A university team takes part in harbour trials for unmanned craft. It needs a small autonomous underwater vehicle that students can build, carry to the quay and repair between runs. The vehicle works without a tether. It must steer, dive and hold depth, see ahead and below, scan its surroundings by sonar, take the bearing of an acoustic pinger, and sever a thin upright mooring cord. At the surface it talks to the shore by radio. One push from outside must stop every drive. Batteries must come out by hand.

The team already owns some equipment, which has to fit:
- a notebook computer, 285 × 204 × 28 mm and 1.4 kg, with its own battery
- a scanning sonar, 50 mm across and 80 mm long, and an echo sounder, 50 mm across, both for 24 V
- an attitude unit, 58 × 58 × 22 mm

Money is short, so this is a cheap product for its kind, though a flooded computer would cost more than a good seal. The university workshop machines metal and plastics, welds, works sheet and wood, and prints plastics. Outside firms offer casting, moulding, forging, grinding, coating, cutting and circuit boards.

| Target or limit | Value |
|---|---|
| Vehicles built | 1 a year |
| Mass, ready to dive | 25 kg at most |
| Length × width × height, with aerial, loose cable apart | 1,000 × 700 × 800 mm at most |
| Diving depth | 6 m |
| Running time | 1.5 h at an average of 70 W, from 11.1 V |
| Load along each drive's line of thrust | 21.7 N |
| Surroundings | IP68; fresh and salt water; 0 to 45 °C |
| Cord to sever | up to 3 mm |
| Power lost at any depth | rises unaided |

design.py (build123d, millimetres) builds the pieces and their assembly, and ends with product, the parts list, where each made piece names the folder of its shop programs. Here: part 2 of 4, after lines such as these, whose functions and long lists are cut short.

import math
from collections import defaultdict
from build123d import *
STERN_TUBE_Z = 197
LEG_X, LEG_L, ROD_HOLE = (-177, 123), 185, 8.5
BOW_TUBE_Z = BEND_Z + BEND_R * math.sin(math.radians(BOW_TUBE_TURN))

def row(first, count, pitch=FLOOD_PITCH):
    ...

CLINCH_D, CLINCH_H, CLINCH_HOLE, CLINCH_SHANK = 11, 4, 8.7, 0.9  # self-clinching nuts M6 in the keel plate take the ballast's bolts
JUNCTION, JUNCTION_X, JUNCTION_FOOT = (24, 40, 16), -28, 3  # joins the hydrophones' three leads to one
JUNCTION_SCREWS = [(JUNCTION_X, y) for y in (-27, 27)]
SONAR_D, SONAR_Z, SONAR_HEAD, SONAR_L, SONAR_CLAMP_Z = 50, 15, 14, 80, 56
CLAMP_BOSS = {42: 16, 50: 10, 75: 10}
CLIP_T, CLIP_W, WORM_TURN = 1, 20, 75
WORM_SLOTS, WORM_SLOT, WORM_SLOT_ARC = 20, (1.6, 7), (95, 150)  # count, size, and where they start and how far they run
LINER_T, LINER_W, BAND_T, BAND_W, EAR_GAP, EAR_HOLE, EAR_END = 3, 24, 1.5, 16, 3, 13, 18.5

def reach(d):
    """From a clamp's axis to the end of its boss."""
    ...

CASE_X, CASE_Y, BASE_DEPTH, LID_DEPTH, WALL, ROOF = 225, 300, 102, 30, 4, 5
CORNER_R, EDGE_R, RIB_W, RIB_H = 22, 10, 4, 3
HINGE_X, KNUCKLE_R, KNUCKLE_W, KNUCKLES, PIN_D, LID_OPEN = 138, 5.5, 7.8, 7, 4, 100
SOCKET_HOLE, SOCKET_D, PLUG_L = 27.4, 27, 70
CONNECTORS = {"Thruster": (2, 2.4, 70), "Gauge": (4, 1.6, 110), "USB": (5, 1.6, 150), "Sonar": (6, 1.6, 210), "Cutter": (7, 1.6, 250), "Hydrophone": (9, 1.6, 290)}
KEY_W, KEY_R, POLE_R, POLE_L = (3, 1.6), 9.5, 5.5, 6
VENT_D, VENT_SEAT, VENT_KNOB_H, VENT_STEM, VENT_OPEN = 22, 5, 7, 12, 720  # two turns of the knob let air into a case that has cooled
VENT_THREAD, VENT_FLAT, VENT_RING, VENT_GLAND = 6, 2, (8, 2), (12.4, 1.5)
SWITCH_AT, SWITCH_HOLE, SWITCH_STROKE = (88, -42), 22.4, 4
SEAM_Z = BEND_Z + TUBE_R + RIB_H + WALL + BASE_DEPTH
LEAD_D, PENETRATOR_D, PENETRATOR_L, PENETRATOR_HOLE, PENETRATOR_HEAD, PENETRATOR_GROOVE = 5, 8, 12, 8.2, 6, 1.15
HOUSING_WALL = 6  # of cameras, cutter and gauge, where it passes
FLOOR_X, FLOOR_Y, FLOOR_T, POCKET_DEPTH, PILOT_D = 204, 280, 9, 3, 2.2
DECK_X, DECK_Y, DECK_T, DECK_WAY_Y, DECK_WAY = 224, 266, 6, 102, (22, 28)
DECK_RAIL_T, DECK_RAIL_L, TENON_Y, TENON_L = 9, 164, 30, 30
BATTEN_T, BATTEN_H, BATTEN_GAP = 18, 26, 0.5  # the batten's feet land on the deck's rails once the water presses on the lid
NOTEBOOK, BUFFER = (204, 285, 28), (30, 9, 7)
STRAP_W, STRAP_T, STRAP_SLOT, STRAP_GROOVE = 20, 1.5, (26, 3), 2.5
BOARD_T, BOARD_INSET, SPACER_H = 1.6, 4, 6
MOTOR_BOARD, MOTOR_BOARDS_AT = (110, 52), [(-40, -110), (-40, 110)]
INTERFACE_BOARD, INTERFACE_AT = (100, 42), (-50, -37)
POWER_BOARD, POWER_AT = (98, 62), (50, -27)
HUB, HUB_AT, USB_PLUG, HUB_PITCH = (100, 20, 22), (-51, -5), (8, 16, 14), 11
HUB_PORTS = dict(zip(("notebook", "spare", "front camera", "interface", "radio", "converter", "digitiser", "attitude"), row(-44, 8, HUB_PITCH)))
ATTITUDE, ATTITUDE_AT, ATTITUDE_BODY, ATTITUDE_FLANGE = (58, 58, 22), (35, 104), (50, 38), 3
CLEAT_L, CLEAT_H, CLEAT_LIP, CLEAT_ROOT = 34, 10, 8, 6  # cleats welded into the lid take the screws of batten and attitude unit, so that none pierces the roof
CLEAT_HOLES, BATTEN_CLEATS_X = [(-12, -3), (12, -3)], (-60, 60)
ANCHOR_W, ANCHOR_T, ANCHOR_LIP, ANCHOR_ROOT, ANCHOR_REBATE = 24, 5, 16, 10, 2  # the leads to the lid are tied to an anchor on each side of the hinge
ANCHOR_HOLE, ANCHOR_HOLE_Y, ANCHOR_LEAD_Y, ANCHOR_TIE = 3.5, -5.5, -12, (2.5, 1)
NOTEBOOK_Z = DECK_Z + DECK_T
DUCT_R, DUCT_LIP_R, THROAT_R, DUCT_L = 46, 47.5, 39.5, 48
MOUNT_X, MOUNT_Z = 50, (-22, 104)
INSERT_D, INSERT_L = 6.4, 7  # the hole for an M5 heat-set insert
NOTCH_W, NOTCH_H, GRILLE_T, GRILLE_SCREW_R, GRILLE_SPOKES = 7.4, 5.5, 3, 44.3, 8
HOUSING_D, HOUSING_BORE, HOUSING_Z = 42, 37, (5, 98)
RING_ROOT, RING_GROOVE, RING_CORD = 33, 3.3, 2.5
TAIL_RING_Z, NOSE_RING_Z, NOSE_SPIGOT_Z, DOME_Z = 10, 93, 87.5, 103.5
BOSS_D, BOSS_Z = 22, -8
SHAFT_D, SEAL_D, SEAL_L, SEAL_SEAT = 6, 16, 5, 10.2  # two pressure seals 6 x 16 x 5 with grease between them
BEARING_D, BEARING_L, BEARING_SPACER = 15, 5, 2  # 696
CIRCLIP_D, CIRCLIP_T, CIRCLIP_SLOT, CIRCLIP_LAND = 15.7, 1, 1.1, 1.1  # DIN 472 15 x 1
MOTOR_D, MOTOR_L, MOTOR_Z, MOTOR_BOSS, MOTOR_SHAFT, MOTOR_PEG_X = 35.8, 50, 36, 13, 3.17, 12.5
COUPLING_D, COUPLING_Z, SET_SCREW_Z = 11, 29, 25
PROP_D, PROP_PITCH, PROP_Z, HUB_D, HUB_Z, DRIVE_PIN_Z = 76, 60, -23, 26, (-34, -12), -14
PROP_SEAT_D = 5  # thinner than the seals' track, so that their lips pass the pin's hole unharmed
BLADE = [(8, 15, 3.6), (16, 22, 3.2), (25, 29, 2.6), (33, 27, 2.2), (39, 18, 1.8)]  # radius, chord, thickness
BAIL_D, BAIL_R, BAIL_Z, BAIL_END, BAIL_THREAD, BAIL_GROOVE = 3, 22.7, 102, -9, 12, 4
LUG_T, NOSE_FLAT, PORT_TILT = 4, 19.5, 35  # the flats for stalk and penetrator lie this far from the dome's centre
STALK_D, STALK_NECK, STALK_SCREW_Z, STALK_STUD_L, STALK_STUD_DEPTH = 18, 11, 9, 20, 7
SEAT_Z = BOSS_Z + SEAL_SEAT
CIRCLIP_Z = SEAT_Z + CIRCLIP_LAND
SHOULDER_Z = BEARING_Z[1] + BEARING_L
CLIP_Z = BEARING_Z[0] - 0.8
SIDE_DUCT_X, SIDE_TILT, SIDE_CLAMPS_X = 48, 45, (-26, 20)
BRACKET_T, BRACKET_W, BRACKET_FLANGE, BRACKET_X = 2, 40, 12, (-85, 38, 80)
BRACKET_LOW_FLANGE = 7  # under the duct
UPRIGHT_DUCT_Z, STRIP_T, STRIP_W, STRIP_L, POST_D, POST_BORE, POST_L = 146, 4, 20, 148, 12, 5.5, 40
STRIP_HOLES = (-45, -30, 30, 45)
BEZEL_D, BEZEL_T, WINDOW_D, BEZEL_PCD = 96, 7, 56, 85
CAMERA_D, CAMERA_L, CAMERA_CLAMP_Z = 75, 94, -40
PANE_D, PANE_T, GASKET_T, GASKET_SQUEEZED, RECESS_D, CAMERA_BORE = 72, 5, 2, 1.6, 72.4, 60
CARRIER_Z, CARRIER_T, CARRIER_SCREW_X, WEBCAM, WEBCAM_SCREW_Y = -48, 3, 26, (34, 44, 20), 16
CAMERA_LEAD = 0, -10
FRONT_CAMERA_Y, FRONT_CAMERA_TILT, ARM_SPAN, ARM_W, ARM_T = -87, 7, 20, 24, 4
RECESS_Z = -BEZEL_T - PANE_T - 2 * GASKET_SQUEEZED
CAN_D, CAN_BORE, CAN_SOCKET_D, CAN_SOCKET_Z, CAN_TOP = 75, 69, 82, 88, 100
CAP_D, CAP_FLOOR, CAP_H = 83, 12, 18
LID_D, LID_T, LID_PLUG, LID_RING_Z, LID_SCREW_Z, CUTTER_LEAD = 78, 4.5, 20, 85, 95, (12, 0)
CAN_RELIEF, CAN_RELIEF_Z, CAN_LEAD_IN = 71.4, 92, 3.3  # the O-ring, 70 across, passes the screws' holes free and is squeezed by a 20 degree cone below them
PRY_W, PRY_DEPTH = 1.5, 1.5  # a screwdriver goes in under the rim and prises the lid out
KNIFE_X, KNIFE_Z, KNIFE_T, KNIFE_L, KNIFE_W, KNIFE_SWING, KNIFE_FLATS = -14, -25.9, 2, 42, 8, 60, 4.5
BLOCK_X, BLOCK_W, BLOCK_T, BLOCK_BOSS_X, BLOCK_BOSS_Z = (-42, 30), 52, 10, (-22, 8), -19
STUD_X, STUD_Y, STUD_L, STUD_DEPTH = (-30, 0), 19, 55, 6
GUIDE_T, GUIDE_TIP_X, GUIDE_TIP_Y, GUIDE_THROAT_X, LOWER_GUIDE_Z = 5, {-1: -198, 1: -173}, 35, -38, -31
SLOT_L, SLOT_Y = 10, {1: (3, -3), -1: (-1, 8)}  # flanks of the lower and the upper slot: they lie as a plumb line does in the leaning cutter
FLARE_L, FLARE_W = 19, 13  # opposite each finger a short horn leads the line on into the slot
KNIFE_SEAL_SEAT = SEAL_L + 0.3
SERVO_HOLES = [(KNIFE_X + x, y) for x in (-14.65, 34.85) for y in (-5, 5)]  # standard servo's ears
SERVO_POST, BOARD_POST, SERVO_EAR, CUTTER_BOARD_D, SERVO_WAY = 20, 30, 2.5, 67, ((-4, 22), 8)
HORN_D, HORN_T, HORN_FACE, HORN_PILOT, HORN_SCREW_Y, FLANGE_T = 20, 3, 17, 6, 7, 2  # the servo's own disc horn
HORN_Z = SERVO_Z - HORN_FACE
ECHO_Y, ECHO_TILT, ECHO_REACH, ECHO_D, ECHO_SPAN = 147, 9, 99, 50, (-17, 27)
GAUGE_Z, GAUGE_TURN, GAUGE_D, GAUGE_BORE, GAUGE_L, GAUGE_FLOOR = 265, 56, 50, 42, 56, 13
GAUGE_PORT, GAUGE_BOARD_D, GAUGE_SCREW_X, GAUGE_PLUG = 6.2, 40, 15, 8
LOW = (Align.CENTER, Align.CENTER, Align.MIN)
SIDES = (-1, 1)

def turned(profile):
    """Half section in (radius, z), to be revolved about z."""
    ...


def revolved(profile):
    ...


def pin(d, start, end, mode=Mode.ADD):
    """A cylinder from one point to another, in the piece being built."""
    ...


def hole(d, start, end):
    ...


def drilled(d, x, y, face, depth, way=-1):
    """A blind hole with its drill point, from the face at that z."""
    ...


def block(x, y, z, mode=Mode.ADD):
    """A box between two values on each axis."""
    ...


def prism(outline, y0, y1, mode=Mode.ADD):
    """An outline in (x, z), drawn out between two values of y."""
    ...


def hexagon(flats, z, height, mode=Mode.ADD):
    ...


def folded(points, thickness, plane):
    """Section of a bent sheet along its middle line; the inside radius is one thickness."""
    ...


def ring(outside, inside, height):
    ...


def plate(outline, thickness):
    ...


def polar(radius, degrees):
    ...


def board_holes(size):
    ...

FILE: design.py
def make_deck_rail():
    """Stands on the deck, ahead of the notebook or behind it, and reaches up to the seam."""
    with BuildSketch() as outline:
        Rectangle(DECK_RAIL_L, SEAM_Z - NOTEBOOK_Z, align=(Align.CENTER, Align.MIN))
        fillet(outline.vertices().group_by(Axis.Y)[-1], 3)
        with GridLocations(2 * TENON_Y, 0, 2, 1):
            Rectangle(TENON_L, DECK_T - 0.3, align=(Align.CENTER, Align.MAX))
    return plate(outline.sketch, DECK_RAIL_T)


def make_lid_cleat():
    """z = 0 lies on the lid's roof; the lip, at -y, reaches over the attitude unit's flange."""
    with BuildPart() as cleat:
        block((-CLEAT_L / 2, CLEAT_L / 2), (-CLEAT_LIP, CLEAT_ROOT), (0, CLEAT_H))
        block((-CLEAT_L / 2, CLEAT_L / 2), (-CLEAT_LIP, 0), (0, ATTITUDE_FLANGE), Mode.SUBTRACT)
        with Locations(*CLEAT_HOLES):
            Hole(PILOT_D / 2)
    return cleat.part


def make_lead_anchor():
    """z = 0 is welded to the case. The lead lies across its lip, at -y; a tie goes through the hole and round the lip's end."""
    with BuildPart() as anchor:
        block((-ANCHOR_W / 2, ANCHOR_W / 2), (-ANCHOR_LIP, ANCHOR_ROOT), (0, ANCHOR_T))
        block((-ANCHOR_W / 2, ANCHOR_W / 2), (-ANCHOR_LIP, 0), (0, ANCHOR_REBATE), Mode.SUBTRACT)
        with Locations((0, ANCHOR_HOLE_Y)):
            Hole(ANCHOR_HOLE / 2)
    return anchor.part


BATTEN_PILOTS = [(x + u, v - CLEAT_ROOT) for x in BATTEN_CLEATS_X for u, v in CLEAT_HOLES]


def make_lid_batten():
    """y = 0 lies on the lid's roof; a foot at each end stands over a deck rail."""
    length, depth = CASE_X - 0.6, LID_DEPTH - BATTEN_GAP
    with BuildSketch() as outline:
        Rectangle(length, depth, align=(Align.CENTER, Align.MAX))
        fillet(outline.vertices().group_by(Axis.Y)[-1], EDGE_R + 0.5)
        with Locations((0, -BATTEN_H)):
            RectangleRounded(DECK_X - 2 * DECK_RAIL_T, BATTEN_H, 3.2, align=(Align.CENTER, Align.MAX), mode=Mode.SUBTRACT)
        with Locations(*BATTEN_PILOTS):
            Circle(PILOT_D / 2, mode=Mode.SUBTRACT)
    return plate(outline.sketch, BATTEN_T)


def circuit_board(size):
    with BuildSketch() as outline:
        RectangleRounded(*size, 2)
        with Locations(*board_holes(size)):
            Circle(1.6, mode=Mode.SUBTRACT)
    return plate(outline.sketch, BOARD_T)


def round_board(d, holes, ways=()):
    with BuildSketch() as outline:
        Circle(d / 2)
        with Locations(*holes):
            Circle(1.6, mode=Mode.SUBTRACT)
        for at, width in ways:
            with Locations(at):
                Circle(width / 2, mode=Mode.SUBTRACT)
    return plate(outline.sketch, BOARD_T)


def make_motor_controller():
    return circuit_board(MOTOR_BOARD)


def make_interface_board():
    return circuit_board(INTERFACE_BOARD)


def make_fuse_board():
    return circuit_board(POWER_BOARD)


def make_servo_board():
    return round_board(CUTTER_BOARD_D, SERVO_HOLES, [SERVO_WAY])


GAUGE_SCREWS = [(side * GAUGE_SCREW_X, 0) for side in SIDES]


def make_depth_board():
    return round_board(GAUGE_BOARD_D, GAUGE_SCREWS)


def make_duct():
    wall = [(DUCT_LIP_R - 1, 0), (DUCT_LIP_R, -1), (DUCT_LIP_R, -6), (DUCT_R, -8), (DUCT_R, 1 - DUCT_L), (DUCT_R - 1, -DUCT_L), (THROAT_R + 1.5, -DUCT_L), (THROAT_R + 1.2, NOTCH_H - DUCT_L), (THROAT_R, -32), (THROAT_R, -14)]
    hub = [(BOSS_D / 2 + 0.15, -0.5), (BOSS_D / 2 + 0.65, 0), (HOUSING_D / 2, 0), (HOUSING_D / 2, -LUG_T), (17, -LUG_T), (HUB_D / 2, BOSS_Z - 2), (6.5, BOSS_Z - 2), (6.5, BOSS_Z - 0.2), (BOSS_D / 2 + 0.15, BOSS_Z - 0.2)]
    with BuildPart() as duct:
        with BuildSketch(Plane.XZ):
            with BuildLine():
                Polyline(*wall)
                TangentArc(wall[-1], (DUCT_LIP_R - 3.5, 0), tangent=(0, 1))  # bell mouth
                Line((DUCT_LIP_R - 3.5, 0), wall[0])
            make_face()
        revolve(axis=Axis.Z)
        revolve(turned(hub), Axis.Z)
        with BuildSketch(Plane.XY.offset(-1)):
            with PolarLocations(30, 4, 45):
                Rectangle(30, 3)
        extrude(amount=-6)
        for side in SIDES:
            pin(9, (0, side * BAIL_R, 0), (0, side * BAIL_R, -LUG_T))
            hole(BAIL_D + 0.4, (0, side * BAIL_R, 0), (0, side * BAIL_R, -LUG_T))
            pin(7, (0, side * (GRILLE_SCREW_R + 0.5), -7), (0, side * (GRILLE_SCREW_R + 0.5), NOTCH_H - DUCT_L))
            hole(PILOT_D + 0.1, (0, side * GRILLE_SCREW_R, -DUCT_L), (0, side * GRILLE_SCREW_R, -DUCT_L + 15))
        with Locations((0, 0, -DUCT_L)):
            with PolarLocations(DUCT_R, 4):
                Box(16, NOTCH_W, NOTCH_H, align=LOW, mode=Mode.SUBTRACT)
        pin(16, (THROAT_R + 1, 0, MOUNT_Z[0]), (MOUNT_X, 0, MOUNT_Z[0]))
        hole(INSERT_D, (MOUNT_X, 0, MOUNT_Z[0]), (MOUNT_X - INSERT_L - 1.5, 0, MOUNT_Z[0]))
    return duct.part


def make_propeller_guard():
    with BuildSketch() as outline:
        Circle(THROAT_R + 0.8)
        Circle(THROAT_R - 2.2, mode=Mode.SUBTRACT)
        Circle(27)
        Circle(24, mode=Mode.SUBTRACT)
        Circle(HUB_D / 2)
        with PolarLocations(24, GRILLE_SPOKES, 180 / GRILLE_SPOKES):
            Rectangle(29, 3)
        with GridLocations(2 * THROAT_R + 4, 0, 2, 1):  # tabs that lie in the duct's notches
            Rectangle(7, NOTCH_W - 0.4)
        with GridLocations(0, 2 * GRILLE_SCREW_R - 3, 1, 2):
            Rectangle(NOTCH_W - 0.4, 10)
        with GridLocations(0, 2 * GRILLE_SCREW_R, 1, 2):
            Circle(1.6, mode=Mode.SUBTRACT)
    return plate(outline.sketch, GRILLE_T)


def blade():
    """One right-handed blade along +x: each section stands at the helix angle of its radius."""
    with BuildPart() as piece:
        for radius, chord, thickness in BLADE:
            angle = math.degrees(math.atan(PROP_PITCH / (2 * math.pi * max(radius, HUB_D / 2))))
            with BuildSketch(Plane((radius, 0, PROP_Z), x_dir=(0, 1, 0), z_dir=(1, 0, 0))):
                Ellipse(chord / 2, thickness / 2, rotation=angle)
        loft()
        Cylinder(PROP_D / 2, 4 * DUCT_L, rotation=(0, 0, 90), mode=Mode.INTERSECT)
    return piece.part


def make_propeller():
    low, high = HUB_Z
    with BuildPart() as propeller:
        with BuildSketch(Plane.XZ):
            with BuildLine():
                Polyline((HUB_D / 2 - 1, high), (0, high), (0, low), (6.5, low))
                ThreePointArc((6.5, low), (HUB_D / 2 - 0.6, PROP_Z), (HUB_D / 2 - 1, high))
            make_face()
        revolve(axis=Axis.Z)
        with PolarLocations(0, 2, 90):
            add(blade())
        hole(PROP_SEAT_D + 0.2, (0, 0, high), (0, 0, low + 3))
        hole(4.3, (0, 0, high), (0, 0, low))
        block((-7.5, 7.5), (-1.1, 1.1), (high, DRIVE_PIN_Z - 1), Mode.SUBTRACT)  # slot for the drive pin
    return propeller.part


SPIGOT_R, RING_R = HOUSING_BORE / 2 - 0.04, RING_ROOT / 2
TAIL_OUTSIDE = [(BOSS_D / 2 - 0.5, BOSS_Z), (BOSS_D / 2, BOSS_Z + 0.5), (BOSS_D / 2, 0), (HOUSING_D / 2, 0), (HOUSING_D / 2, HOUSING_Z[0]), (SPIGOT_R, HOUSING_Z[0]),
                (SPIGOT_R, TAIL_RING_Z - RING_GROOVE / 2), (RING_R, TAIL_RING_Z - RING_GROOVE / 2), (RING_R, TAIL_RING_Z + RING_GROOVE / 2), (SPIGOT_R, TAIL_RING_Z + RING_GROOVE / 2),
                (SPIGOT_R, MOTOR_Z - 1), (SPIGOT_R - 0.6, MOTOR_Z)]
CIRCLIP_GROOVE = [(BEARING_D / 2, CIRCLIP_Z), (CIRCLIP_D / 2, CIRCLIP_Z), (CIRCLIP_D / 2, CIRCLIP_Z + CIRCLIP_SLOT), (BEARING_D / 2, CIRCLIP_Z + CIRCLIP_SLOT)]
TAIL_INSIDE = [(SEAL_D / 2 + 0.3, BOSS_Z), (SEAL_D / 2, BOSS_Z + 0.8), (SEAL_D / 2, SEAT_Z), (BEARING_D / 2 + 0.1, SEAT_Z), (BEARING_D / 2, SEAT_Z + 0.3), *CIRCLIP_GROOVE, (BEARING_D / 2, SHOULDER_Z),
               (MOTOR_BOSS / 2 + 0.05, SHOULDER_Z), (MOTOR_BOSS / 2 + 0.05, MOTOR_Z)]
PEG_HOLE, PEG_DEPTH, KEY_HOLE = 5.8, 4.5, 4


def make_tail_cap():
    """Carries the seals, holds the bearings between a shoulder and a circlip, and centres the motor, whose two screw heads sit in its face and take the torque"""
    with BuildPart() as cap:
        revolve(turned(TAIL_OUTSIDE + TAIL_INSIDE[::-1]), Axis.Z)
        for side in SIDES:
            drilled(PEG_HOLE, side * MOTOR_PEG_X, 0, MOTOR_Z, PEG_DEPTH)
        hole(KEY_HOLE, (0, 0, SET_SCREW_Z), (0, HOUSING_D, SET_SCREW_Z))
    return cap.part


HOUSING_INSIDE = [(HOUSING_BORE / 2 + 0.6, HOUSING_Z[0]), (HOUSING_BORE / 2, HOUSING_Z[0] + 1.6), (HOUSING_BORE / 2, HOUSING_Z[1] - 1.6), (HOUSING_BORE / 2 + 0.6, HOUSING_Z[1])]


def make_motor_housing():
    return revolved([(HOUSING_D / 2, z) for z in HOUSING_Z] + HOUSING_INSIDE[::-1])


PORT_WAY = Vector(math.sin(math.radians(PORT_TILT)), 0, math.cos(math.radians(PORT_TILT)))
PORT_MOUTH = Vector(0, 0, DOME_Z) + PORT_WAY * NOSE_FLAT
PORT_CORE, PORT_TAP, PORT_L, STALK_TAP, STALK_CORE = 7, PENETRATOR_L + 2, 30, STALK_STUD_DEPTH + 1.5, STALK_STUD_DEPTH + 3
NOSE_COLLAR_Z, NOSE_HOLLOW_D = NOSE_SPIGOT_Z - 1.1, 26  # the collar centres the ring that presses the motor home
NOSE_GROOVE = NOSE_RING_Z - RING_GROOVE / 2, NOSE_RING_Z + RING_GROOVE / 2
NOSE_OUTSIDE = [(15, NOSE_COLLAR_Z), (15, NOSE_SPIGOT_Z), (SPIGOT_R - 0.5, NOSE_SPIGOT_Z), (SPIGOT_R, NOSE_SPIGOT_Z + 0.8), (SPIGOT_R, NOSE_GROOVE[0]), (RING_R, NOSE_GROOVE[0]),
                (RING_R, NOSE_GROOVE[1]), (SPIGOT_R, NOSE_GROOVE[1]), (SPIGOT_R, HOUSING_Z[1]), (HOUSING_D / 2, HOUSING_Z[1])]
BAIL_SEAT_R = BAIL_R + (BAIL_GROOVE - BAIL_D) / 2


def make_nose_cap():
    r, floor = HOUSING_D / 2, HOUSING_Z[1]
    stud_hole = [(0, 0), (2.5, 0), (2.5, STALK_TAP), (2.1, STALK_TAP), (2.1, STALK_CORE), (0, STALK_CORE + 1.25)]
    with BuildPart() as cap:
        with BuildSketch(Plane.XZ.rotated((0, 0, 180))):
            with BuildLine():
                Polyline((0, DOME_Z + r), (0, floor), (NOSE_HOLLOW_D / 2, floor), (NOSE_HOLLOW_D / 2, NOSE_COLLAR_Z), *NOSE_OUTSIDE, (r, DOME_Z))
                RadiusArc((r, DOME_Z), (0, DOME_Z + r), -r)
            make_face()
        revolve(axis=Axis.Z)
        block((NOSE_FLAT, r), (-r, r), (floor, DOME_Z + r), Mode.SUBTRACT)
        with Locations(Plane((NOSE_FLAT, 0, MOUNT_Z[1]), z_dir=(-1, 0, 0))):
            add(revolved(stud_hole), mode=Mode.SUBTRACT)
        hole(r, PORT_MOUTH, PORT_MOUTH + PORT_WAY * 2)
        hole(PENETRATOR_D, PORT_MOUTH, PORT_MOUTH - PORT_WAY * PORT_TAP)
        hole(PORT_CORE, PORT_MOUTH, PORT_MOUTH - PORT_WAY * PORT_L)
        with BuildSketch(Plane.XY.offset(BAIL_Z)):  # seat of the bail
            with Locations((0, BAIL_SEAT_R)):
                Circle(BAIL_GROOVE / 2)
        revolve(axis=Axis((0, 0, BAIL_Z), (1, 0, 0)), revolution_arc=180, mode=Mode.SUBTRACT)
    return cap.part


STALK_L = MOUNT_X - NOSE_FLAT
STALK_OUTSIDE = [(STALK_NECK / 2, 0), (STALK_NECK / 2, 2.5), (STALK_D / 2, 6), (STALK_D / 2, STALK_L)]


def make_nose_stalk():
    """Tapped M5 at both ends; a screw in its side locks it on the nose cap's stud."""
    with BuildPart() as stalk:
        revolve(turned([(2.5, 0), *STALK_OUTSIDE, (2.5, STALK_L)]), Axis.Z)
        hole(3, (0, 0, STALK_SCREW_Z), (STALK_D, 0, STALK_SCREW_Z))
    return stalk.part


def make_bail():
    with BuildPart() as bail:
        with BuildLine(Plane.YZ) as path:
            Line((-BAIL_R, BAIL_END), (-BAIL_R, BAIL_Z))
            ThreePointArc((-BAIL_R, BAIL_Z), (0, BAIL_Z + BAIL_R), (BAIL_R, BAIL_Z))
            Line((BAIL_R, BAIL_Z), (BAIL_R, BAIL_END))
        with BuildSketch(Plane.XY.offset(BAIL_END)):
            with Locations((0, -BAIL_R)):
                Circle(BAIL_D / 2)
        sweep(path=path.wire())
    return bail.part


TRACK_D, CHROME = SHAFT_D - 0.02, 0.01  # the seals' track is f7 over its hard chrome, so that the bearings slide past it
JOURNAL_R, SEAT_R = TRACK_D / 2 - CHROME, SHAFT_D / 2 + 0.004  # as ground: less the chrome under the seals, k6 under the bearings
SHAFT_END, SHAFT_THREAD_Z = HUB_Z[0] - 6.5, HUB_Z[0] + 1.5
SHAFT_OUTSIDE = [(1.5, SHAFT_END), (2, SHAFT_END + 0.5), (2, SHAFT_THREAD_Z), (1.5, SHAFT_THREAD_Z), (1.5, SHAFT_THREAD_Z + 2), (2.1, SHAFT_THREAD_Z + 2), (PROP_SEAT_D / 2, SHAFT_THREAD_Z + 2.5),
                 (PROP_SEAT_D / 2, HUB_Z[1] + 0.5), (JOURNAL_R, HUB_Z[1] + 2), (JOURNAL_R, CLIP_Z), (2.5, CLIP_Z), (2.5, CLIP_Z + 0.8), (SEAT_R, CLIP_Z + 0.8), (SEAT_R, SHOULDER_Z), (4.2, SHOULDER_Z), (4.2, SHOULDER_Z + 1),
                 (COUPLING_D / 2, SHOULDER_Z + 1), (COUPLING_D / 2, COUPLING_Z)]
COUPLING_BORE, COUPLING_DEPTH = 3.2, 9.5


def make_propeller_shaft():
    with BuildPart() as shaft:
        revolve(turned([(0, SHAFT_END), *SHAFT_OUTSIDE, (0, COUPLING_Z)]), Axis.Z)
        drilled(COUPLING_BORE, 0, 0, COUPLING_Z, COUPLING_DEPTH)
        hole(3, (0, 0, SET_SCREW_Z), (0, COUPLING_D, SET_SCREW_Z))
        hole(2, (-SHAFT_D, 0, DRIVE_PIN_Z), (SHAFT_D, 0, DRIVE_PIN_Z))
    return shaft.part


SPACER_RING = BEARING_D - 0.1, 13, BEARING_SPACER


def make_bearing_spacer():
    return ring(*SPACER_RING)


# ======== Mounts
BRACKET_HOLES = [(x, ROD_HOLE) for x in SIDE_CLAMPS_X] + [(SIDE_DUCT_X - z, 5.5) for z in MOUNT_Z]


def make_thruster_bracket():
    """A channel along x that lies on two clamps; its flanges are lower where it reaches under the duct."""
    t, half = BRACKET_T, (BRACKET_W - BRACKET_T) / 2
    start, end, tip = BRACKET_X
    with BuildPart() as bracket:
        extrude(folded([(-half, BRACKET_FLANGE), (-half, t / 2), (half, t / 2), (half, BRACKET_FLANGE)], t, Plane.YZ.offset(start)), tip - start, dir=(1, 0, 0))
        drop = BRACKET_FLANGE - BRACKET_LOW_FLANGE
        prism([(end, BRACKET_FLANGE), (end + drop, BRACKET_LOW_FLANGE), (tip, BRACKET_LOW_FLANGE), (tip, BRACKET_FLANGE)], -BRACKET_W, BRACKET_W, Mode.SUBTRACT)
        for x, d in BRACKET_HOLES:
            hole(d, (x, 0, 0), (x, 0, t))
    return bracket.part


MOUNT_HALF = (MOUNT_Z[1] - MOUNT_Z[0]) / 2
STRIP_Z = UPRIGHT_DUCT_Z + sum(MOUNT_Z) / 2


def make_thruster_strip():
    """Perforated strip along y; the slot takes the clamp of the bow tube or of the stern tube."""
    with BuildSketch() as outline:
        RectangleRounded(STRIP_W, STRIP_L, 4)
        with Locations((0, (STERN_TUBE_Z + BOW_TUBE_Z) / 2 - STRIP_Z)):
            SlotCenterToCenter(STERN_TUBE_Z - BOW_TUBE_Z, ROD_HOLE, rotation=90, mode=Mode.SUBTRACT)
        with Locations(*[(0, y) for y in (-MOUNT_HALF, *STRIP_HOLES, MOUNT_HALF)]):
            Circle(2.75, mode=Mode.SUBTRACT)
    return plate(outline.sketch, STRIP_T)


def make_thruster_post():
    return ring(POST_D, POST_BORE, POST_L)


def make_camera_arm():
    with BuildSketch() as outline:
        with Locations((ARM_SPAN / 2, 0)):
            RectangleRounded(ARM_SPAN + 36, ARM_W, 4)
        with Locations((0, 0), (ARM_SPAN, 0)):
            Circle(ROD_HOLE / 2, mode=Mode.SUBTRACT)
    return plate(outline.sketch, ARM_T)


# ======== Cameras
SHELL_OUTSIDE = [(28, -CAMERA_L), (29.5, 1.5 - CAMERA_L), (30.5, -72), (31.5, -72), (33, -53), (CAMERA_D / 2 - 1, -53), (CAMERA_D / 2, -52), (CAMERA_D / 2, -25), (40, -17),
                 (BEZEL_D / 2 - 1.5, -17), (BEZEL_D / 2, -15.5), (BEZEL_D / 2, -BEZEL_T - 0.6), (BEZEL_D / 2 - 0.6, -BEZEL_T)]
SHELL_INSIDE = [(RECESS_D / 2 + 0.5, -BEZEL_T), (RECESS_D / 2, -BEZEL_T - 0.5), (RECESS_D / 2, RECESS_Z), (CAMERA_BORE / 2, RECESS_Z), (CAMERA_BORE / 2, CARRIER_Z), (22, CARRIER_Z), (22, HOUSING_WALL - CAMERA_L), (0, HOUSING_WALL - CAMERA_L)]
BEZEL_SCREWS = [polar(BEZEL_PCD / 2, a) for a in row(45, 4, 90)]
CARRIER_SCREWS = [(side * CARRIER_SCREW_X, 0) for side in SIDES]
CARRIER_PILOT = 9


def make_camera_shell():
    with BuildPart() as shell:
        revolve(turned([(0, -CAMERA_L), *SHELL_OUTSIDE, *SHELL_INSIDE]), Axis.Z)
        for x, y in BEZEL_SCREWS:
            hole(4, (x, y, 0), (x, y, -18))
        for x, y in CARRIER_SCREWS:
            drilled(PILOT_D, x, y, CARRIER_Z, CARRIER_PILOT)
        hole(PENETRATOR_HOLE, (*CAMERA_LEAD, -CAMERA_L), (*CAMERA_LEAD, CARRIER_Z))
    return shell.part


BEZEL_OUTSIDE = [(BEZEL_D / 2 - 1.5, 0), (BEZEL_D / 2, -1.5), (BEZEL_D / 2, 0.6 - BEZEL_T), (BEZEL_D / 2 - 0.6, -BEZEL_T)]
BEZEL_INSIDE = [(WINDOW_D / 2 + 1, 0), (WINDOW_D / 2, -1), (WINDOW_D / 2, -BEZEL_T)]


def make_camera_bezel():
    with BuildPart() as bezel:
        revolve(turned(BEZEL_OUTSIDE + BEZEL_INSIDE[::-1]), Axis.Z)
        with Locations(*BEZEL_SCREWS):
            CounterSinkHole(2.25, 4.5, counter_sink_angle=90)
    return bezel.part


def make_pane_gasket():
    return ring(PANE_D, CAMERA_BORE, GASKET_T)


def make_camera_carrier():
    with BuildSketch() as outline:
        Circle(CAMERA_BORE / 2 - 0.3)
        with Locations(*CARRIER_SCREWS, *[(0, side * WEBCAM_SCREW_Y) for side in SIDES]):
            Circle(1.6, mode=Mode.SUBTRACT)
        with Locations((0, -4)):
            Circle(6, mode=Mode.SUBTRACT)
    return plate(outline.sketch, CARRIER_T)


# ======== Line cutter
CAN_OUTSIDE = [(CAN_D / 2 - 0.5, CAP_FLOOR), (CAN_D / 2, CAP_FLOOR + 0.5), (CAN_D / 2, CAN_SOCKET_Z - 1.5), (CAN_SOCKET_D / 2, CAN_SOCKET_Z + 2), (CAN_SOCKET_D / 2, CAN_TOP - 2), (CAN_SOCKET_D / 2 - 2, CAN_TOP)]
CAN_INSIDE = [(CAN_BORE / 2, CAP_FLOOR), (CAN_BORE / 2, CAN_RELIEF_Z - CAN_LEAD_IN), (CAN_RELIEF / 2, CAN_RELIEF_Z), (CAN_RELIEF / 2, CAN_TOP - 0.5), (CAN_RELIEF / 2 + 0.5, CAN_TOP)]
LID_SCREWS = 0, 180


def make_cutter_canister():
    with BuildPart() as canister:
        revolve(turned(CAN_OUTSIDE + CAN_INSIDE[::-1]), Axis.Z)
        for a in LID_SCREWS:
            hole(3, (*polar(CAN_BORE / 2 - 1, a), LID_SCREW_Z), (*polar(CAN_SOCKET_D, a), LID_SCREW_Z))
    return canister.part


PLUG_R, LID_RING_R, LID_COLLAR_R, LID_GROOVE_R = CAN_BORE / 2 - 0.08, CAN_BORE / 2 - 2, CAN_RELIEF / 2 - 0.2, CAN_BORE / 2 - 1.5
LID_OUTSIDE = [(PLUG_R - 0.6, CAN_TOP - LID_PLUG), (PLUG_R, CAN_TOP - LID_PLUG + 1), (PLUG_R, LID_RING_Z - RING_GROOVE / 2), (LID_RING_R, LID_RING_Z - RING_GROOVE / 2),
               (LID_RING_R, LID_RING_Z + RING_GROOVE / 2), (PLUG_R, LID_RING_Z + RING_GROOVE / 2), (PLUG_R, LID_SCREW_Z - 1.6), (LID_GROOVE_R, LID_SCREW_Z - 1.6), (LID_GROOVE_R, LID_SCREW_Z + 1.6),
               (LID_COLLAR_R, LID_SCREW_Z + 1.6), (LID_COLLAR_R, CAN_TOP), (LID_D / 2 - PRY_DEPTH, CAN_TOP), (LID_D / 2 - PRY_DEPTH, CAN_TOP + PRY_W), (LID_D / 2, CAN_TOP + PRY_W), (LID_D / 2, CAN_TOP + LID_T)]
LID_INSIDE = [(28, CAN_TOP - LID_PLUG), (28, CAN_TOP + LID_T - HOUSING_WALL), (0, CAN_TOP + LID_T - HOUSING_WALL)]

def make_canister_lid():
    with BuildPart() as lid:
        revolve(turned([*LID_OUTSIDE, (0, CAN_TOP + LID_T), *LID_INSIDE[::-1]]), Axis.Z)
        with Locations(CUTTER_LEAD):
            Hole(PENETRATOR_HOLE / 2)
    return lid.part


CAP_OUTSIDE = [(CAP_D / 2 - 1.5, 0), (CAP_D / 2, 1.5), (CAP_D / 2, CAP_H - 2), (CAP_D / 2 - 2, CAP_H)]
CAP_INSIDE = [(CAN_D / 2 + 0.05, CAP_H), (CAN_D / 2 + 0.05, CAP_FLOOR), (0, CAP_FLOOR)]
STUDS = [(x, side * STUD_Y) for x in STUD_X for side in SIDES]
TAP_DEPTH, DRILL_DEPTH, SHAFT_PASS = 7, 9, 7


def make_canister_floor():
    with BuildPart() as floor:
        revolve(turned([(0, 0), *CAP_OUTSIDE, *CAP_INSIDE]), Axis.Z)
        hole(SEAL_D, (KNIFE_X, 0, 0), (KNIFE_X, 0, KNIFE_SEAL_SEAT))
        hole(SHAFT_PASS, (KNIFE_X, 0, 0), (KNIFE_X, 0, CAP_FLOOR))
        for points, face, way in ((STUDS, 0, 1), (SERVO_HOLES, CAP_FLOOR, -1)):
            for x, y in points:
                hole(3, (x, y, face), (x, y, face + way * TAP_DEPTH))
                drilled(2.5, x, y, face, DRILL_DEPTH, way)
    return floor.part


KNIFE_BORE = 6.1


def make_cutter_block():
    """Carries the guide arms, and is the plain bearing of the knife's shaft."""
    with BuildPart() as piece:
        block(BLOCK_X, (-BLOCK_W / 2, BLOCK_W / 2), (-BLOCK_T, 0))
        block(BLOCK_BOSS_X, (-BLOCK_W / 2, BLOCK_W / 2), (BLOCK_BOSS_Z, -BLOCK_T))
        with Locations((KNIFE_X, 0)):
            Hole(KNIFE_BORE / 2)
        with Locations(*STUDS):
            Hole(1.7)
    return piece.part


GUIDES = {-1: (BLOCK_BOSS_X[0] - 0.5, STUDS[:2]), 1: (BLOCK_BOSS_X[1], STUDS)}  # for each side, the end of the root and its studs


def guide_outline(side):
    """Half of the V: a slotted root, one long finger and a short horn."""
    root_x, (near, far) = GUIDES[side][0], [side * y for y in SLOT_Y[side]]
    tip_x, tip_y, half, mouth = GUIDE_TIP_X[side], GUIDE_TIP_Y, BLOCK_W / 2 - 2, GUIDE_THROAT_X - SLOT_L
    finger = [(mouth, half), (tip_x, tip_y + 3), (tip_x, tip_y - 3), (mouth - 13, near + 4), (mouth, near)]
    horn = [(mouth, far), (mouth - FLARE_L, far - FLARE_W), (mouth - FLARE_L, far - FLARE_W - 3), (mouth, -half)]
    points = [(root_x, half), *finger, (GUIDE_THROAT_X, near), (GUIDE_THROAT_X, far), *horn, (root_x, -half)]
    with BuildSketch() as outline:
        Polygon(*[(x, side * y) for x, y in points][::side], align=None)
        fillet(outline.vertices().group_by(Axis.X)[0], 2.5)
        if root_x > KNIFE_X:
            with Locations((KNIFE_X, 0)):
                Circle(6, mode=Mode.SUBTRACT)
    return outline.sketch


def guide_arm(side):
    with BuildPart() as arm:
        extrude(guide_outline(side), GUIDE_T)
        with Locations(*GUIDES[side][1]):
            Hole(1.7)
    return arm.part


def make_upper_guide_arm():
    return guide_arm(-1)


def make_lower_guide_arm():
    return guide_arm(1)


KNIFE_EDGE, KNIFE_BEVEL = (-KNIFE_L, -14), 20


def knife_outline():
    with BuildSketch() as outline:
        Circle(6.5)
        Rectangle(KNIFE_L, KNIFE_W, align=(Align.MAX, Align.CENTER))
        with BuildSketch(mode=Mode.PRIVATE) as seat:
            Circle(SHAFT_D / 2 + 0.08)
            Rectangle(SHAFT_D + 1, KNIFE_FLATS + 0.15, mode=Mode.INTERSECT)
        add(seat.sketch, mode=Mode.SUBTRACT)
    return outline.sketch


def make_knife():
    """Points to -x; its edge faces -y."""
    run = KNIFE_T / math.tan(math.radians(KNIFE_BEVEL))
    with BuildPart() as knife:
        extrude(knife_outline(), KNIFE_T)
        with BuildSketch(Plane.YZ.offset(KNIFE_EDGE[0])):
            Polygon((-KNIFE_W / 2, 0), (run - KNIFE_W / 2, KNIFE_T), (-KNIFE_W / 2, KNIFE_T), align=None)
        extrude(amount=KNIFE_EDGE[1] - KNIFE_EDGE[0], mode=Mode.SUBTRACT)
    return knife.part


KNIFE_END, KNIFE_NUT_Z = KNIFE_Z - 6.5, KNIFE_Z + 0.1
KNIFE_SHAFT_OUTSIDE = [(1.5, KNIFE_END), (2, KNIFE_END + 0.5), (2, KNIFE_Z - 1), (1.5, KNIFE_Z - 1), (1.5, KNIFE_NUT_Z), (2.6, KNIFE_NUT_Z), (SHAFT_D / 2, KNIFE_NUT_Z + 0.7),
                       (SHAFT_D / 2, HORN_Z - FLANGE_T), (HORN_D / 2, HORN_Z - FLANGE_T), (HORN_D / 2, HORN_Z)]
KNIFE_PILOT = [(HORN_PILOT / 2 - 0.05, HORN_Z), (HORN_PILOT / 2 - 0.05, HORN_Z + 0.9), (HORN_PILOT / 2 - 0.35, HORN_Z + 1.2)]
HORN_SCREWS = [(0, side * HORN_SCREW_Y) for side in SIDES]


def make_knife_shaft():
    """Its flange is centred on the servo's horn and screwed to it"""
    with BuildPart() as shaft:
        revolve(turned([(0, KNIFE_END), *KNIFE_SHAFT_OUTSIDE, *KNIFE_PILOT, (0, KNIFE_PILOT[-1][1])]), Axis.Z)
        with Locations(*HORN_SCREWS):
            Hole(1.7)
        for side in SIDES:
            block((-4, 4), (side * KNIFE_FLATS / 2, side * 4), (KNIFE_END, KNIFE_Z + KNIFE_T), Mode.SUBTRACT)
    return shaft.part


# ======== Depth gauge
GAUGE_LOW, GAUGE_TOP = -GAUGE_L / 2, GAUGE_L / 2
GAUGE_OUTSIDE = [(GAUGE_D / 2 - 1.5, GAUGE_LOW), (GAUGE_D / 2, GAUGE_LOW + 1.5), (GAUGE_D / 2, GAUGE_TOP)]
GAUGE_INSIDE = [(GAUGE_BORE / 2 + 0.5, GAUGE_TOP), (GAUGE_BORE / 2, GAUGE_TOP - 0.5), (GAUGE_BORE / 2, GAUGE_LOW + GAUGE_FLOOR), (GAUGE_PORT / 2, GAUGE_LOW + GAUGE_FLOOR), (GAUGE_PORT / 2, GAUGE_LOW)]
GAUGE_LID = [(GAUGE_BORE / 2 - 0.55, GAUGE_TOP - GAUGE_PLUG + 3), (GAUGE_BORE / 2 - 0.05, GAUGE_TOP - GAUGE_PLUG + 3.5), (GAUGE_BORE / 2 - 0.05, GAUGE_TOP), (GAUGE_D / 2, GAUGE_TOP), (GAUGE_D / 2, GAUGE_TOP + 2), (GAUGE_D / 2 - 1, GAUGE_TOP + 3)]
GAUGE_PILOT, NUT_ROOM = 10, 24


def make_gauge_cup():
    with BuildPart() as cup:
        revolve(turned(GAUGE_OUTSIDE + GAUGE_INSIDE), Axis.Z)
        for x, y in GAUGE_SCREWS:
            drilled(PILOT_D, x, y, GAUGE_LOW + GAUGE_FLOOR, GAUGE_PILOT)
    return cup.part


def make_gauge_lid():
    low, top = GAUGE_LID[0][1], GAUGE_LID[-1][1]
    return revolved([*GAUGE_LID, (PENETRATOR_HOLE / 2, top), (PENETRATOR_HOLE / 2, top - HOUSING_WALL), (NUT_ROOM / 2, top - HOUSING_WALL), (NUT_ROOM / 2, low)])


# ======== Standard parts
NUT = {3: (5.5, 2.4), 4: (7, 3.2), 5: (8, 4.7), 6: (10, 5.2), 8: (13, 6.8)}
WASHER = {4: (9, 4.3, 0.8), 6: (12, 6.4, 1.6), 8: (16, 8.4, 1.6)}
CAP_HEAD = {3: (5.5, 2.5), 4: (7, 3), 5: (8.5, 4)}
PAN_HEAD = {2.9: (5.5, 2.4), 3: (5.6, 2.4), 5: (9.5, 3.7)}


def shank(d, length):
    return [(0, -length), (0.38 * d, -length), (d / 2, 0.12 * d - length), (d / 2, 0)]


def make_cap_screw(d, length):
    head, key = CAP_HEAD[d]
    with BuildPart() as screw:
        revolve(turned([*shank(d, length), (head / 2, 0), (head / 2, 0.9 * d), (head / 2 - 0.1 * d, d), (0, d)]), Axis.Z)
        hexagon(key, 0.45 * d, d, Mode.SUBTRACT)
    return screw.part


def make_button_screw(length):
    with BuildPart() as screw:
        with BuildSketch(Plane.XZ):
            with BuildLine():
                Polyline((2.8, 4.4), (0, 4.4), *shank(8, length), (7, 0), (7, 0.7))
                ThreePointArc((7, 0.7), (5.4, 2.8), (2.8, 4.4))
            make_face()
        revolve(axis=Axis.Z)
        hexagon(5, 1.6, 3, Mode.SUBTRACT)
    return screw.part


def make_pan_screw(d, length):
    head, height = PAN_HEAD[d]
    tip = [(0, -length), (0.3, -length), (d / 2, 0.8 * d - length), (d / 2, 0)] if d == 2.9 else shank(d, length)
    with BuildPart() as screw:
        revolve(turned([*tip, (head / 2, 0), (head / 2, 0.45 * height), (0.3 * head, height), (0, height)]), Axis.Z)
        for a, b in ((0.25 * head, 0.06 * head), (0.06 * head, 0.25 * head)):
            block((-a, a), (-b, b), (0.4 * height, height), Mode.SUBTRACT)
    return screw.part


def make_countersunk_screw(d, length):
    with BuildPart() as screw:
        revolve(turned([*shank(d, length)[:3], (d / 2, -0.62 * d), (1.12 * d, 0), (0, 0)]), Axis.Z)
        hexagon(d / 2 + 0.5, -0.45 * d, d, Mode.SUBTRACT)
    return screw.part


def make_hex_bolt(d, length, head):
    with BuildPart() as bolt:
        revolve(turned([*shank(d, length), (0, 0)]), Axis.Z)
        hexagon(NUT[d][0], 0, head)
    return bolt.part


def make_set_screw(length):
    with BuildPart() as screw:
        revolve(turned([*shank(3, length), (0, 0)]), Axis.Z)
        hexagon(1.5, -1.5, 2, Mode.SUBTRACT)
    return screw.part


def make_rod(d, length):
    return revolved([*shank(d, length), (0, 0)])


def make_nut(d, flats, height, collar=0):
    with BuildPart() as nut:
        hexagon(flats, 0, height)
        if collar:
            Cylinder(0.47 * flats, height + collar, align=LOW)
        Hole(d / 2)
    return nut.part


def make_clinch_nut():
    return revolved([(3, -CLINCH_SHANK), (CLINCH_HOLE / 2, -CLINCH_SHANK), (CLINCH_HOLE / 2, 0), (CLINCH_D / 2, 0), (CLINCH_D / 2, CLINCH_H), (3, CLINCH_H)])


def wings(boss, span, height, thickness):
    """The two lobes of a wing nut or wing screw."""
    lobe = 0.165 * span
    for side in SIDES:
        with BuildSketch(Plane.XZ) as wing:
            with Locations((side * (span / 2 - lobe), height - lobe)):
                Circle(lobe)
            with Locations((side * boss * 0.36, 0.28 * height)):
                Rectangle(boss / 8, 0.35 * height)
            make_hull()
        extrude(wing.sketch, thickness / 2, both=True)


def make_wing_screw():
    with BuildPart() as screw:
        revolve(turned([*shank(5, 16), (5.5, 0), (4.5, 6.5), (0, 6.5)]), Axis.Z)
        wings(9, 26, 13, 2.4)
    return screw.part


def make_wing_nut():
    with BuildPart() as nut:
        Cone(8, 6.4, 10.4, align=LOW)
        wings(15, 40, 20.8, 3.2)
        hole(8, (0, 0, 0), (0, 0, 21))
    return nut.part


def make_dowel(d, length):
    return revolved([(0, 0), (0.4 * d, 0), (d / 2, 0.1 * d), (d / 2, length - 0.1 * d), (0.4 * d, length), (0, length)])


def make_spring_pin(length):
    r = PIN_D / 2
    with BuildPart() as spring_pin:
        revolve(turned([(r - 0.5, 0), (r - 0.25, 0), (r, 0.6), (r, length - 0.6), (r - 0.25, length), (r - 0.5, length)]), Axis.Z)
        block((-0.24, 0.24), (0, PIN_D), (0, length), Mode.SUBTRACT)
    return spring_pin.part


def make_pack_strap(width, height):
    """Hook-and-loop tape, shut round a pack and the board under it; z = 0 is the pack's underside."""
    low = STRAP_GROOVE + POCKET_DEPTH - FLOOR_T
    with BuildPart() as tape:
        with BuildSketch(Plane.XZ):
            with Locations((0, (low + height) / 2)):
                RectangleRounded(width + 2 * STRAP_T, height - low + 2 * STRAP_T, STRAP_T)
                Rectangle(width, height - low, mode=Mode.SUBTRACT)
        extrude(amount=STRAP_W / 2, both=True)
        block((-width / 2, width / 2), (-STRAP_W / 2, STRAP_W / 2), (height, height + 2 * STRAP_T))  # its ends lie one on the other
    return tape.part


def make_insert():
    return revolved([(2.5, 0), (2.5, -INSERT_L), (INSERT_D / 2, -INSERT_L), (INSERT_D / 2, 0)])


def make_notebook_buffer():
    with BuildPart() as buffer:
        Box(*BUFFER)
    return buffer.part


def make_standoff(length):
    with BuildPart() as standoff:
        hexagon(5.5, 0, length)
        pin(3, (0, 0, 0), (0, 0, -6))
        hole(3, (0, 0, length), (0, 0, length - 6.5))
    return standoff.part


def make_e_clip():
    with BuildPart() as clip:
        Cylinder(5.5, 0.7, align=LOW)
        Hole(2.5)
        block((0, 6), (-2.05, 2.05), (0, 1), Mode.SUBTRACT)
    return clip.part


def make_circlip():
    """DIN 472, sprung into its groove; its gap is at -y."""
    r = CIRCLIP_D / 2
    with BuildSketch() as outline:
        Circle(r)
        with Locations((0, -0.4)):
            Circle(r - 1.6, mode=Mode.SUBTRACT)
        with Locations((-3.4, -4.6), (3.4, -4.6)):
            Circle(1.6)
            Circle(0.85, mode=Mode.SUBTRACT)
        Rectangle(3.4, 2 * r, align=(Align.CENTER, Align.MAX), mode=Mode.SUBTRACT)
    return plate(outline.sketch, CIRCLIP_T)


def make_o_ring(bore, cord):
    with BuildPart() as o_ring:
        Torus((bore + cord) / 2, cord / 2)
    return o_ring.part


def make_lip_seal():
    """Its back lies on z = 0; the lip faces the water at +z."""
    r, w = SHAFT_D / 2, SEAL_L
    return revolved([(4.5, 0), (SEAL_D / 2 - 0.3, 0), (SEAL_D / 2, 0.7), (SEAL_D / 2, w - 0.7), (SEAL_D / 2 - 0.3, w), (6.7, w), (6.7, 2), (5.1, 2), (5.3, w - 0.4), (4.6, w - 0.4), (r, w - 1.5), (4.4, 1.5)])


def make_penetrator():
    """z = 0 lies on the wet face of the wall. The resin that seals and grips the lead in its bore is not drawn"""
    r, groove = PENETRATOR_D / 2, PENETRATOR_D / 2 + 2
    with BuildPart() as penetrator:
        hexagon(14, 0, 4)
        revolve(turned([*shank(PENETRATOR_D, PENETRATOR_L), (r, 4), (6.5, 4), (r, PENETRATOR_HEAD), (0, PENETRATOR_HEAD)]), Axis.Z)
        add(ring(2 * groove, PENETRATOR_D, PENETRATOR_GROOVE), mode=Mode.SUBTRACT)
        Hole(LEAD_D / 2)
    return penetrator.part


# ======== Bought units
def clamp_half(d, boss):
    """Half of a pipe clamp about z, on the +x side. The half with the boss has tapped ears."""
    inner, ear = d / 2 + LINER_T, EAR_GAP / 2
    with BuildPart() as half:
        with BuildSketch():
            Circle(inner + BAND_T)
            with Locations((ear, 0)):
                Rectangle(BAND_T + (2 if boss else 0), d + 2 * EAR_END, align=(Align.MIN, Align.CENTER))
            Circle(inner, mode=Mode.SUBTRACT)
            split(bisect_by=Plane.YZ.offset(ear))
        extrude(amount=BAND_W / 2, both=True)
        for side in SIDES:
            hole(5 if boss else 5.5, (0, side * (d / 2 + EAR_HOLE), 0), (6, side * (d / 2 + EAR_HOLE), 0))
        if boss:
            with BuildSketch(Plane.YZ.offset(inner + 0.1)):
                RegularPolygon(6.5, 6, major_radius=False)
            extrude(amount=reach(d) - inner - 0.1)
            hole(8, (inner + BAND_T, 0, 0), (reach(d), 0, 0))
    return half.part


def make_clamp_liner(d):
    """Drawn 0.3 into what it grips; its lips hold it on the band."""
    r, back, lip = d / 2 - 0.3, d / 2 + LINER_T, d / 2 + LINER_T + BAND_T + 1
    section = [(r, -LINER_W / 2), (lip - 1, -LINER_W / 2), (lip, 1 - LINER_W / 2), (lip, 1.4 - BAND_W / 2), (lip - 1, 1.4 - BAND_W / 2), (lip - 1, -BAND_W / 2), (back, -BAND_W / 2)]
    with BuildPart() as liner:
        revolve(turned(section + [(x, -z) for x, z in section[::-1]]), Axis.Z)
        for side in SIDES:
            block((0, EAR_GAP / 2 + BAND_T + 2), (side * back, side * d), (-BAND_W / 2, BAND_W / 2), Mode.SUBTRACT)
        split(bisect_by=Plane.YZ.offset(EAR_GAP / 2))
    return liner.part


def make_band_clip(d):
    """Worm-drive band about z, with its boss on +x."""
    r = d / 2 + CLIP_T
    with BuildPart() as clip:
        Cylinder(r, CLIP_W)
        with BuildSketch(Plane.YZ.offset(r - 2)):
            RegularPolygon(6.5, 6, major_radius=False)
        extrude(amount=reach(d) - r + 2)
        with Locations(Plane((*polar(r + 3, WORM_TURN), 0), z_dir=(*polar(1, WORM_TURN + 90), 0))):
            Cylinder(4.5, 14)
            Cylinder(3.5, 13, align=LOW)
        Hole(d / 2)
        with PolarLocations(r, WORM_SLOTS, *WORM_SLOT_ARC):
            Box(3 * CLIP_T, *WORM_SLOT, mode=Mode.SUBTRACT)
        hole(8, (reach(d) - CLAMP_BOSS[d], 0, 0), (reach(d), 0, 0))
    return clip.part


def make_motor():
    """Front face on z = 0, the can along +z."""
    with BuildPart() as motor:
        revolve(turned([(1.62, -4.5), (MOTOR_BOSS / 2, -4.5), (MOTOR_BOSS / 2, 0), (MOTOR_D / 2 - 0.9, 0), (MOTOR_D / 2, 0.9), (MOTOR_D / 2, MOTOR_L - 7), (MOTOR_D / 2 - 0.5, MOTOR_L - 7),
                        (MOTOR_D / 2 - 0.5, MOTOR_L), (5, MOTOR_L), (5, MOTOR_L + 2), (0, MOTOR_L + 2), (0, 41), (12.3, 41), (12.3, 4.5), (1.62, 4.5)]), Axis.Z)
        for side in SIDES:
            hole(3, (side * MOTOR_PEG_X, 0, 0), (side * MOTOR_PEG_X, 0, 4.2))
            block((-9, -5.5), (side * 2, side * 2.5), (MOTOR_L, MOTOR_L + 6))  # terminals
    return motor.part


def make_armature():
    with BuildPart() as armature:
        revolve(turned([(0, -15), (MOTOR_SHAFT / 2, -15), (MOTOR_SHAFT / 2, 5), (11.8, 5), (11.8, 35), (4, 35), (4, 40.5), (0, 40.5)]), Axis.Z)
        block((-2, 2), (1.3, 2), (-15, -7), Mode.SUBTRACT)
    return armature.part


def make_servo():
    """Standard servo, the underside of its ears on z = 0, its output at the origin."""
    with BuildPart() as servo:
        block((-30.3, 10.1), (-10, 10), (-26.7, 10))
        with BuildSketch():
            with Locations((-10.1, 0)):
                RectangleRounded(54.5, 20, 1.6)
                with GridLocations(49.5, 10, 2, 2):
                    Circle(2.2, mode=Mode.SUBTRACT)
        extrude(amount=SERVO_EAR)
        pin(13, (0, 0, 10), (0, 0, 11.6))
        hole(6.3, (0, 0, 9.6), (0, 0, 11.6))
    return servo.part


def make_servo_output():
    """Spline and disc horn."""
    back, recess = HORN_FACE - HORN_T, HORN_FACE - 1.5
    with BuildPart() as output:
        revolve(turned([(0, 9.6), (2.95, 9.6), (2.95, 12), (4.5, 12), (4.5, back), (HORN_D / 2, back), (HORN_D / 2, HORN_FACE), (HORN_PILOT / 2, HORN_FACE), (HORN_PILOT / 2, recess), (0, recess)]), Axis.Z)
        with Locations(*HORN_SCREWS):
            Hole(1.5)
    return output.part


def keys(kind, play, mode):
    for angle, width in zip((90, 90 + CONNECTORS[kind][2]), KEY_W):
        with Locations(Location((*polar(KEY_R - play, angle), 7), angle)):
            Box(2, width + 2 * play, 10, align=(Align.MIN, Align.CENTER, Align.MIN), mode=mode)


def contacts(kind, play, mode):
    count, d, _ = CONNECTORS[kind]
    with Locations((0, 0, 7 - POLE_L - play)):
        with PolarLocations(POLE_R, count):
            Cylinder(d / 2 + play, POLE_L + play, align=LOW, mode=mode)


def make_socket(kind):
    """Sealed panel socket: the wall's outer face is z = 0, its gasket lies under the flange. Its contacts are sunk."""
    with BuildPart() as socket:
        revolve(turned([(0, -10.5), (SOCKET_D / 2, -10.5), (SOCKET_D / 2, 0.8), (19, 0.8), (19, 4), (18, 5), (15, 5), (15, 17), (11, 17), (11, 7), (0, 7)]), Axis.Z)
        block((-3, 3), (17, 26), (0.8, 4))  # lug for the cap's strap
        keys(kind, 0, Mode.ADD)
        contacts(kind, 0.05, Mode.SUBTRACT)
    return socket.part


def coupling_ring():
    with PolarLocations(18.5, 12):
        with Locations((0, 0, 8)):
            Cylinder(1.8, 16, align=LOW, mode=Mode.SUBTRACT)


def make_plug(kind):
    """Its keyways find the socket's keys before its pins reach the contacts."""
    with BuildPart() as plug:
        revolve(turned([(0, 7), (10.3, 7), (10.8, 7.5), (10.8, 17), (15, 17), (15, 7), (18, 7), (18, 21), (14, 24), (14, 34), (12.5, 35), (12.5, 40), (13.2, 40), (13.2, 43), (12, 44), (11, 50), (8, 50), (8, 58), (6, PLUG_L), (0, PLUG_L)]), Axis.Z)
        hexagon(19, 50, 8)
        coupling_ring()
        keys(kind, 0.2, Mode.SUBTRACT)
        contacts(kind, 0, Mode.ADD)
    return plug.part


def make_socket_cap():
    with BuildPart() as cap:
        revolve(turned([(0, 17), (15, 17), (15, 7), (18, 7), (18, 19), (16, 21), (0, 21)]), Axis.Z)
        coupling_ring()
    return cap.part


def make_relief_valve():
    """The bulkhead: the wall's outer face is z = 0, and the knob's O-ring lies in its head."""
    r, (gland, depth) = VENT_THREAD / 2, VENT_GLAND
    return revolved([(r, -10), (6, -10), (6, 0.8), (VENT_D / 2, 0.8), (VENT_D / 2, VENT_SEAT), (gland / 2, VENT_SEAT), (gland / 2, VENT_SEAT - depth), (r, VENT_SEAT - depth)])


def make_vent_knob():
    """z = 0 lies on the bulkhead. Eased off, it lets air pass along the flat of its stem; shut, its own valve lets gas out through the slot in its cap."""
    r, top = VENT_D / 2, VENT_KNOB_H
    with BuildPart() as knob:
        revolve(turned([*shank(VENT_THREAD, VENT_STEM), (r, 0), (r, top - 1.5), (r - 1.5, top), (0, top)]), Axis.Z)
        with PolarLocations(r + 0.5, 10):
            Cylinder(1.5, top, align=LOW, mode=Mode.SUBTRACT)
        block((-1.2, 1.2), (-7, 7), (top - 2, top), Mode.SUBTRACT)
        block((VENT_FLAT, r), (-r, r), (-VENT_STEM, -1), Mode.SUBTRACT)
    return knob.part


def make_kill_switch():
    """The lid's outer face is z = 0."""
    return revolved([(0, -22), (11, -22), (11, 0.8), (17, 0.8), (17, 5), (15, 7), (8.1, 7), (8.1, -SWITCH_STROKE - 4), (0, -SWITCH_STROKE - 4)])


def make_kill_button():
    with BuildPart() as button:
        with BuildSketch(Plane.XZ):
            with BuildLine():
                Polyline((0, 33), (0, -4), (8, -4), (8, 7 + SWITCH_STROKE), (11, 7 + SWITCH_STROKE), (12, 17), (23, 22), (23, 25))
                TangentArc((0, 33), (23, 25), tangent=(1, 0))
            make_face()
        revolve(axis=Axis.Z)
    return button.part


SONAR_LEAD_TURN, SONAR_LEAD_Z, SONAR_LEAD_R = 42, 21, 62


def make_sonar():
    """z = 0 is the tip of the head; the motor and its gears are in this housing."""
    r = SONAR_D / 2
    with BuildPart() as sonar:
        revolve(turned([(6.05, SONAR_HEAD), (r, SONAR_HEAD), (r, 54), (r - 0.4, 54.4), (r, 54.8), (r, SONAR_L - 1), (r - 1, SONAR_L), (0, SONAR_L), (0, SONAR_HEAD + 16), (6.05, SONAR_HEAD + 16)]), Axis.Z)
        for d, start, end in ((13, 15, 30), (11, 30, 50), (8, 50, SONAR_LEAD_R)):
            pin(d, (*polar(start, SONAR_LEAD_TURN), SONAR_LEAD_Z), (*polar(end, SONAR_LEAD_TURN), SONAR_LEAD_Z))
    return sonar.part


def make_sonar_head():
    r = SONAR_D / 2
    with BuildPart() as head:
        revolve(turned([(0, 0), (r - 2, 0), (r - 0.5, 1.5), (r - 0.5, SONAR_HEAD - 0.3), (6, SONAR_HEAD - 0.3), (6, SONAR_HEAD + 16), (0, SONAR_HEAD + 16)]), Axis.Z)
        block((-r, 1.5 - r), (-r, r), (2.5, SONAR_HEAD - 2.5), Mode.SUBTRACT)  # face of the transducer
    return head.part


ECHO_LEAD_TURN, ECHO_LEAD_Z, ECHO_LEAD_R = 205, 20, 52


def make_echo_sounder():
    """Looks along +z."""
    (low, high), r = ECHO_SPAN, ECHO_D / 2
    with BuildPart() as sounder:
        revolve(turned([(0, low), (r - 1, low), (r, low + 1), (r, high - 1), (r - 1, high), (15, high), (15, high - 1), (12, high - 1), (10, high + 1), (0, high + 2)]), Axis.Z)
        for d, start, end in ((12, 15, 29), (10, 29, ECHO_LEAD_R)):
            pin(d, (*polar(start, ECHO_LEAD_TURN), ECHO_LEAD_Z), (*polar(end, ECHO_LEAD_TURN), ECHO_LEAD_Z))
        with Locations(Location((0, 0, high), ECHO_LEAD_TURN + 90)):  # two screw heads beside the transducer
            with GridLocations(2 * r - 11, 0, 2, 1):
                Cylinder(3, 2, align=LOW)
                with Locations((0, 0, 1)):
                    Box(0.8, 6, 1, align=LOW, mode=Mode.SUBTRACT)
    return sounder.part


def make_webcam():
    with BuildPart() as webcam:
        with BuildSketch():
            RectangleRounded(*WEBCAM[:2], 6)
        extrude(amount=WEBCAM[2])
        revolve(Pos(0, 8) * turned([(0, WEBCAM[2]), (13, WEBCAM[2]), (13, 27), (9, 27), (6, 24), (4, 24), (0, 25.5)]), Axis((0, 8, 0), (0, 0, 1)))
        block((-10, 10), (-15, -11), (WEBCAM[2] - 1, WEBCAM[2]), Mode.SUBTRACT)
        for side in SIDES:
            hole(3, (0, side * WEBCAM_SCREW_Y, 0), (0, side * WEBCAM_SCREW_Y, 6.5))
    return webcam.part


def make_disc(d, thickness):
    return revolved([(0, 0), (d / 2, 0), (d / 2, thickness), (0, thickness)])


def make_pressure_sensor():
    return revolved([(0, -3), (2, -3), (2, -4), (GAUGE_PORT / 2 - 0.05, -4), (GAUGE_PORT / 2 - 0.05, 0), (4.5, 0), (4.5, 2), (0, 2)])


def make_module(size, corner=4):
    with BuildPart() as module:
        with BuildSketch():
            RectangleRounded(*size[:2], corner)
        extrude(amount=size[2])
        chamfer(module.edges().group_by(Axis.Z)[-1], 1.5)
    return module.part


def make_usb_hub():
    """With the short plugs that stand in its ports."""
    with BuildPart() as hub:
        add(make_module(HUB))
        with Locations(*[(x, 0, HUB[2]) for x in HUB_PORTS.values()]):
            Box(*USB_PLUG, align=LOW)
    return hub.part


def make_attitude_unit():
    """A rounded body on a flanged base; its lead leaves at +x."""
    x, y, z = ATTITUDE
    with BuildPart() as sensor:
        with BuildSketch():
            RectangleRounded(*ATTITUDE_BODY, 8)
        extrude(amount=z)
        fillet(sensor.edges().group_by(Axis.Z)[-1], 2)
        with BuildSketch():
            RectangleRounded(x, ATTITUDE_BODY[1] + 8, 6)
            RectangleRounded(CLEAT_L, y, 3)
        extrude(amount=ATTITUDE_FLANGE)
        with Locations(*[(u, side * (y / 2 + v)) for u, v in CLEAT_HOLES for side in SIDES]):
            Hole(1.6)
        pin(10, (0, 0, z / 2), (x / 2, 0, z / 2))
    return sensor.part


def make_lead_junction():
    """Filled with resin; it stands on two ears."""
    with BuildPart() as junction:
        add(make_module(JUNCTION))
        with BuildSketch():
            SlotCenterToCenter(2 * JUNCTION_SCREWS[1][1], 12, rotation=90)
            with Locations(*[(0, y) for _, y in JUNCTION_SCREWS]):
                Circle(2.25, mode=Mode.SUBTRACT)
        extrude(amount=JUNCTION_FOOT)
    return junction.part


USB_X, USB_Z = -84, 9
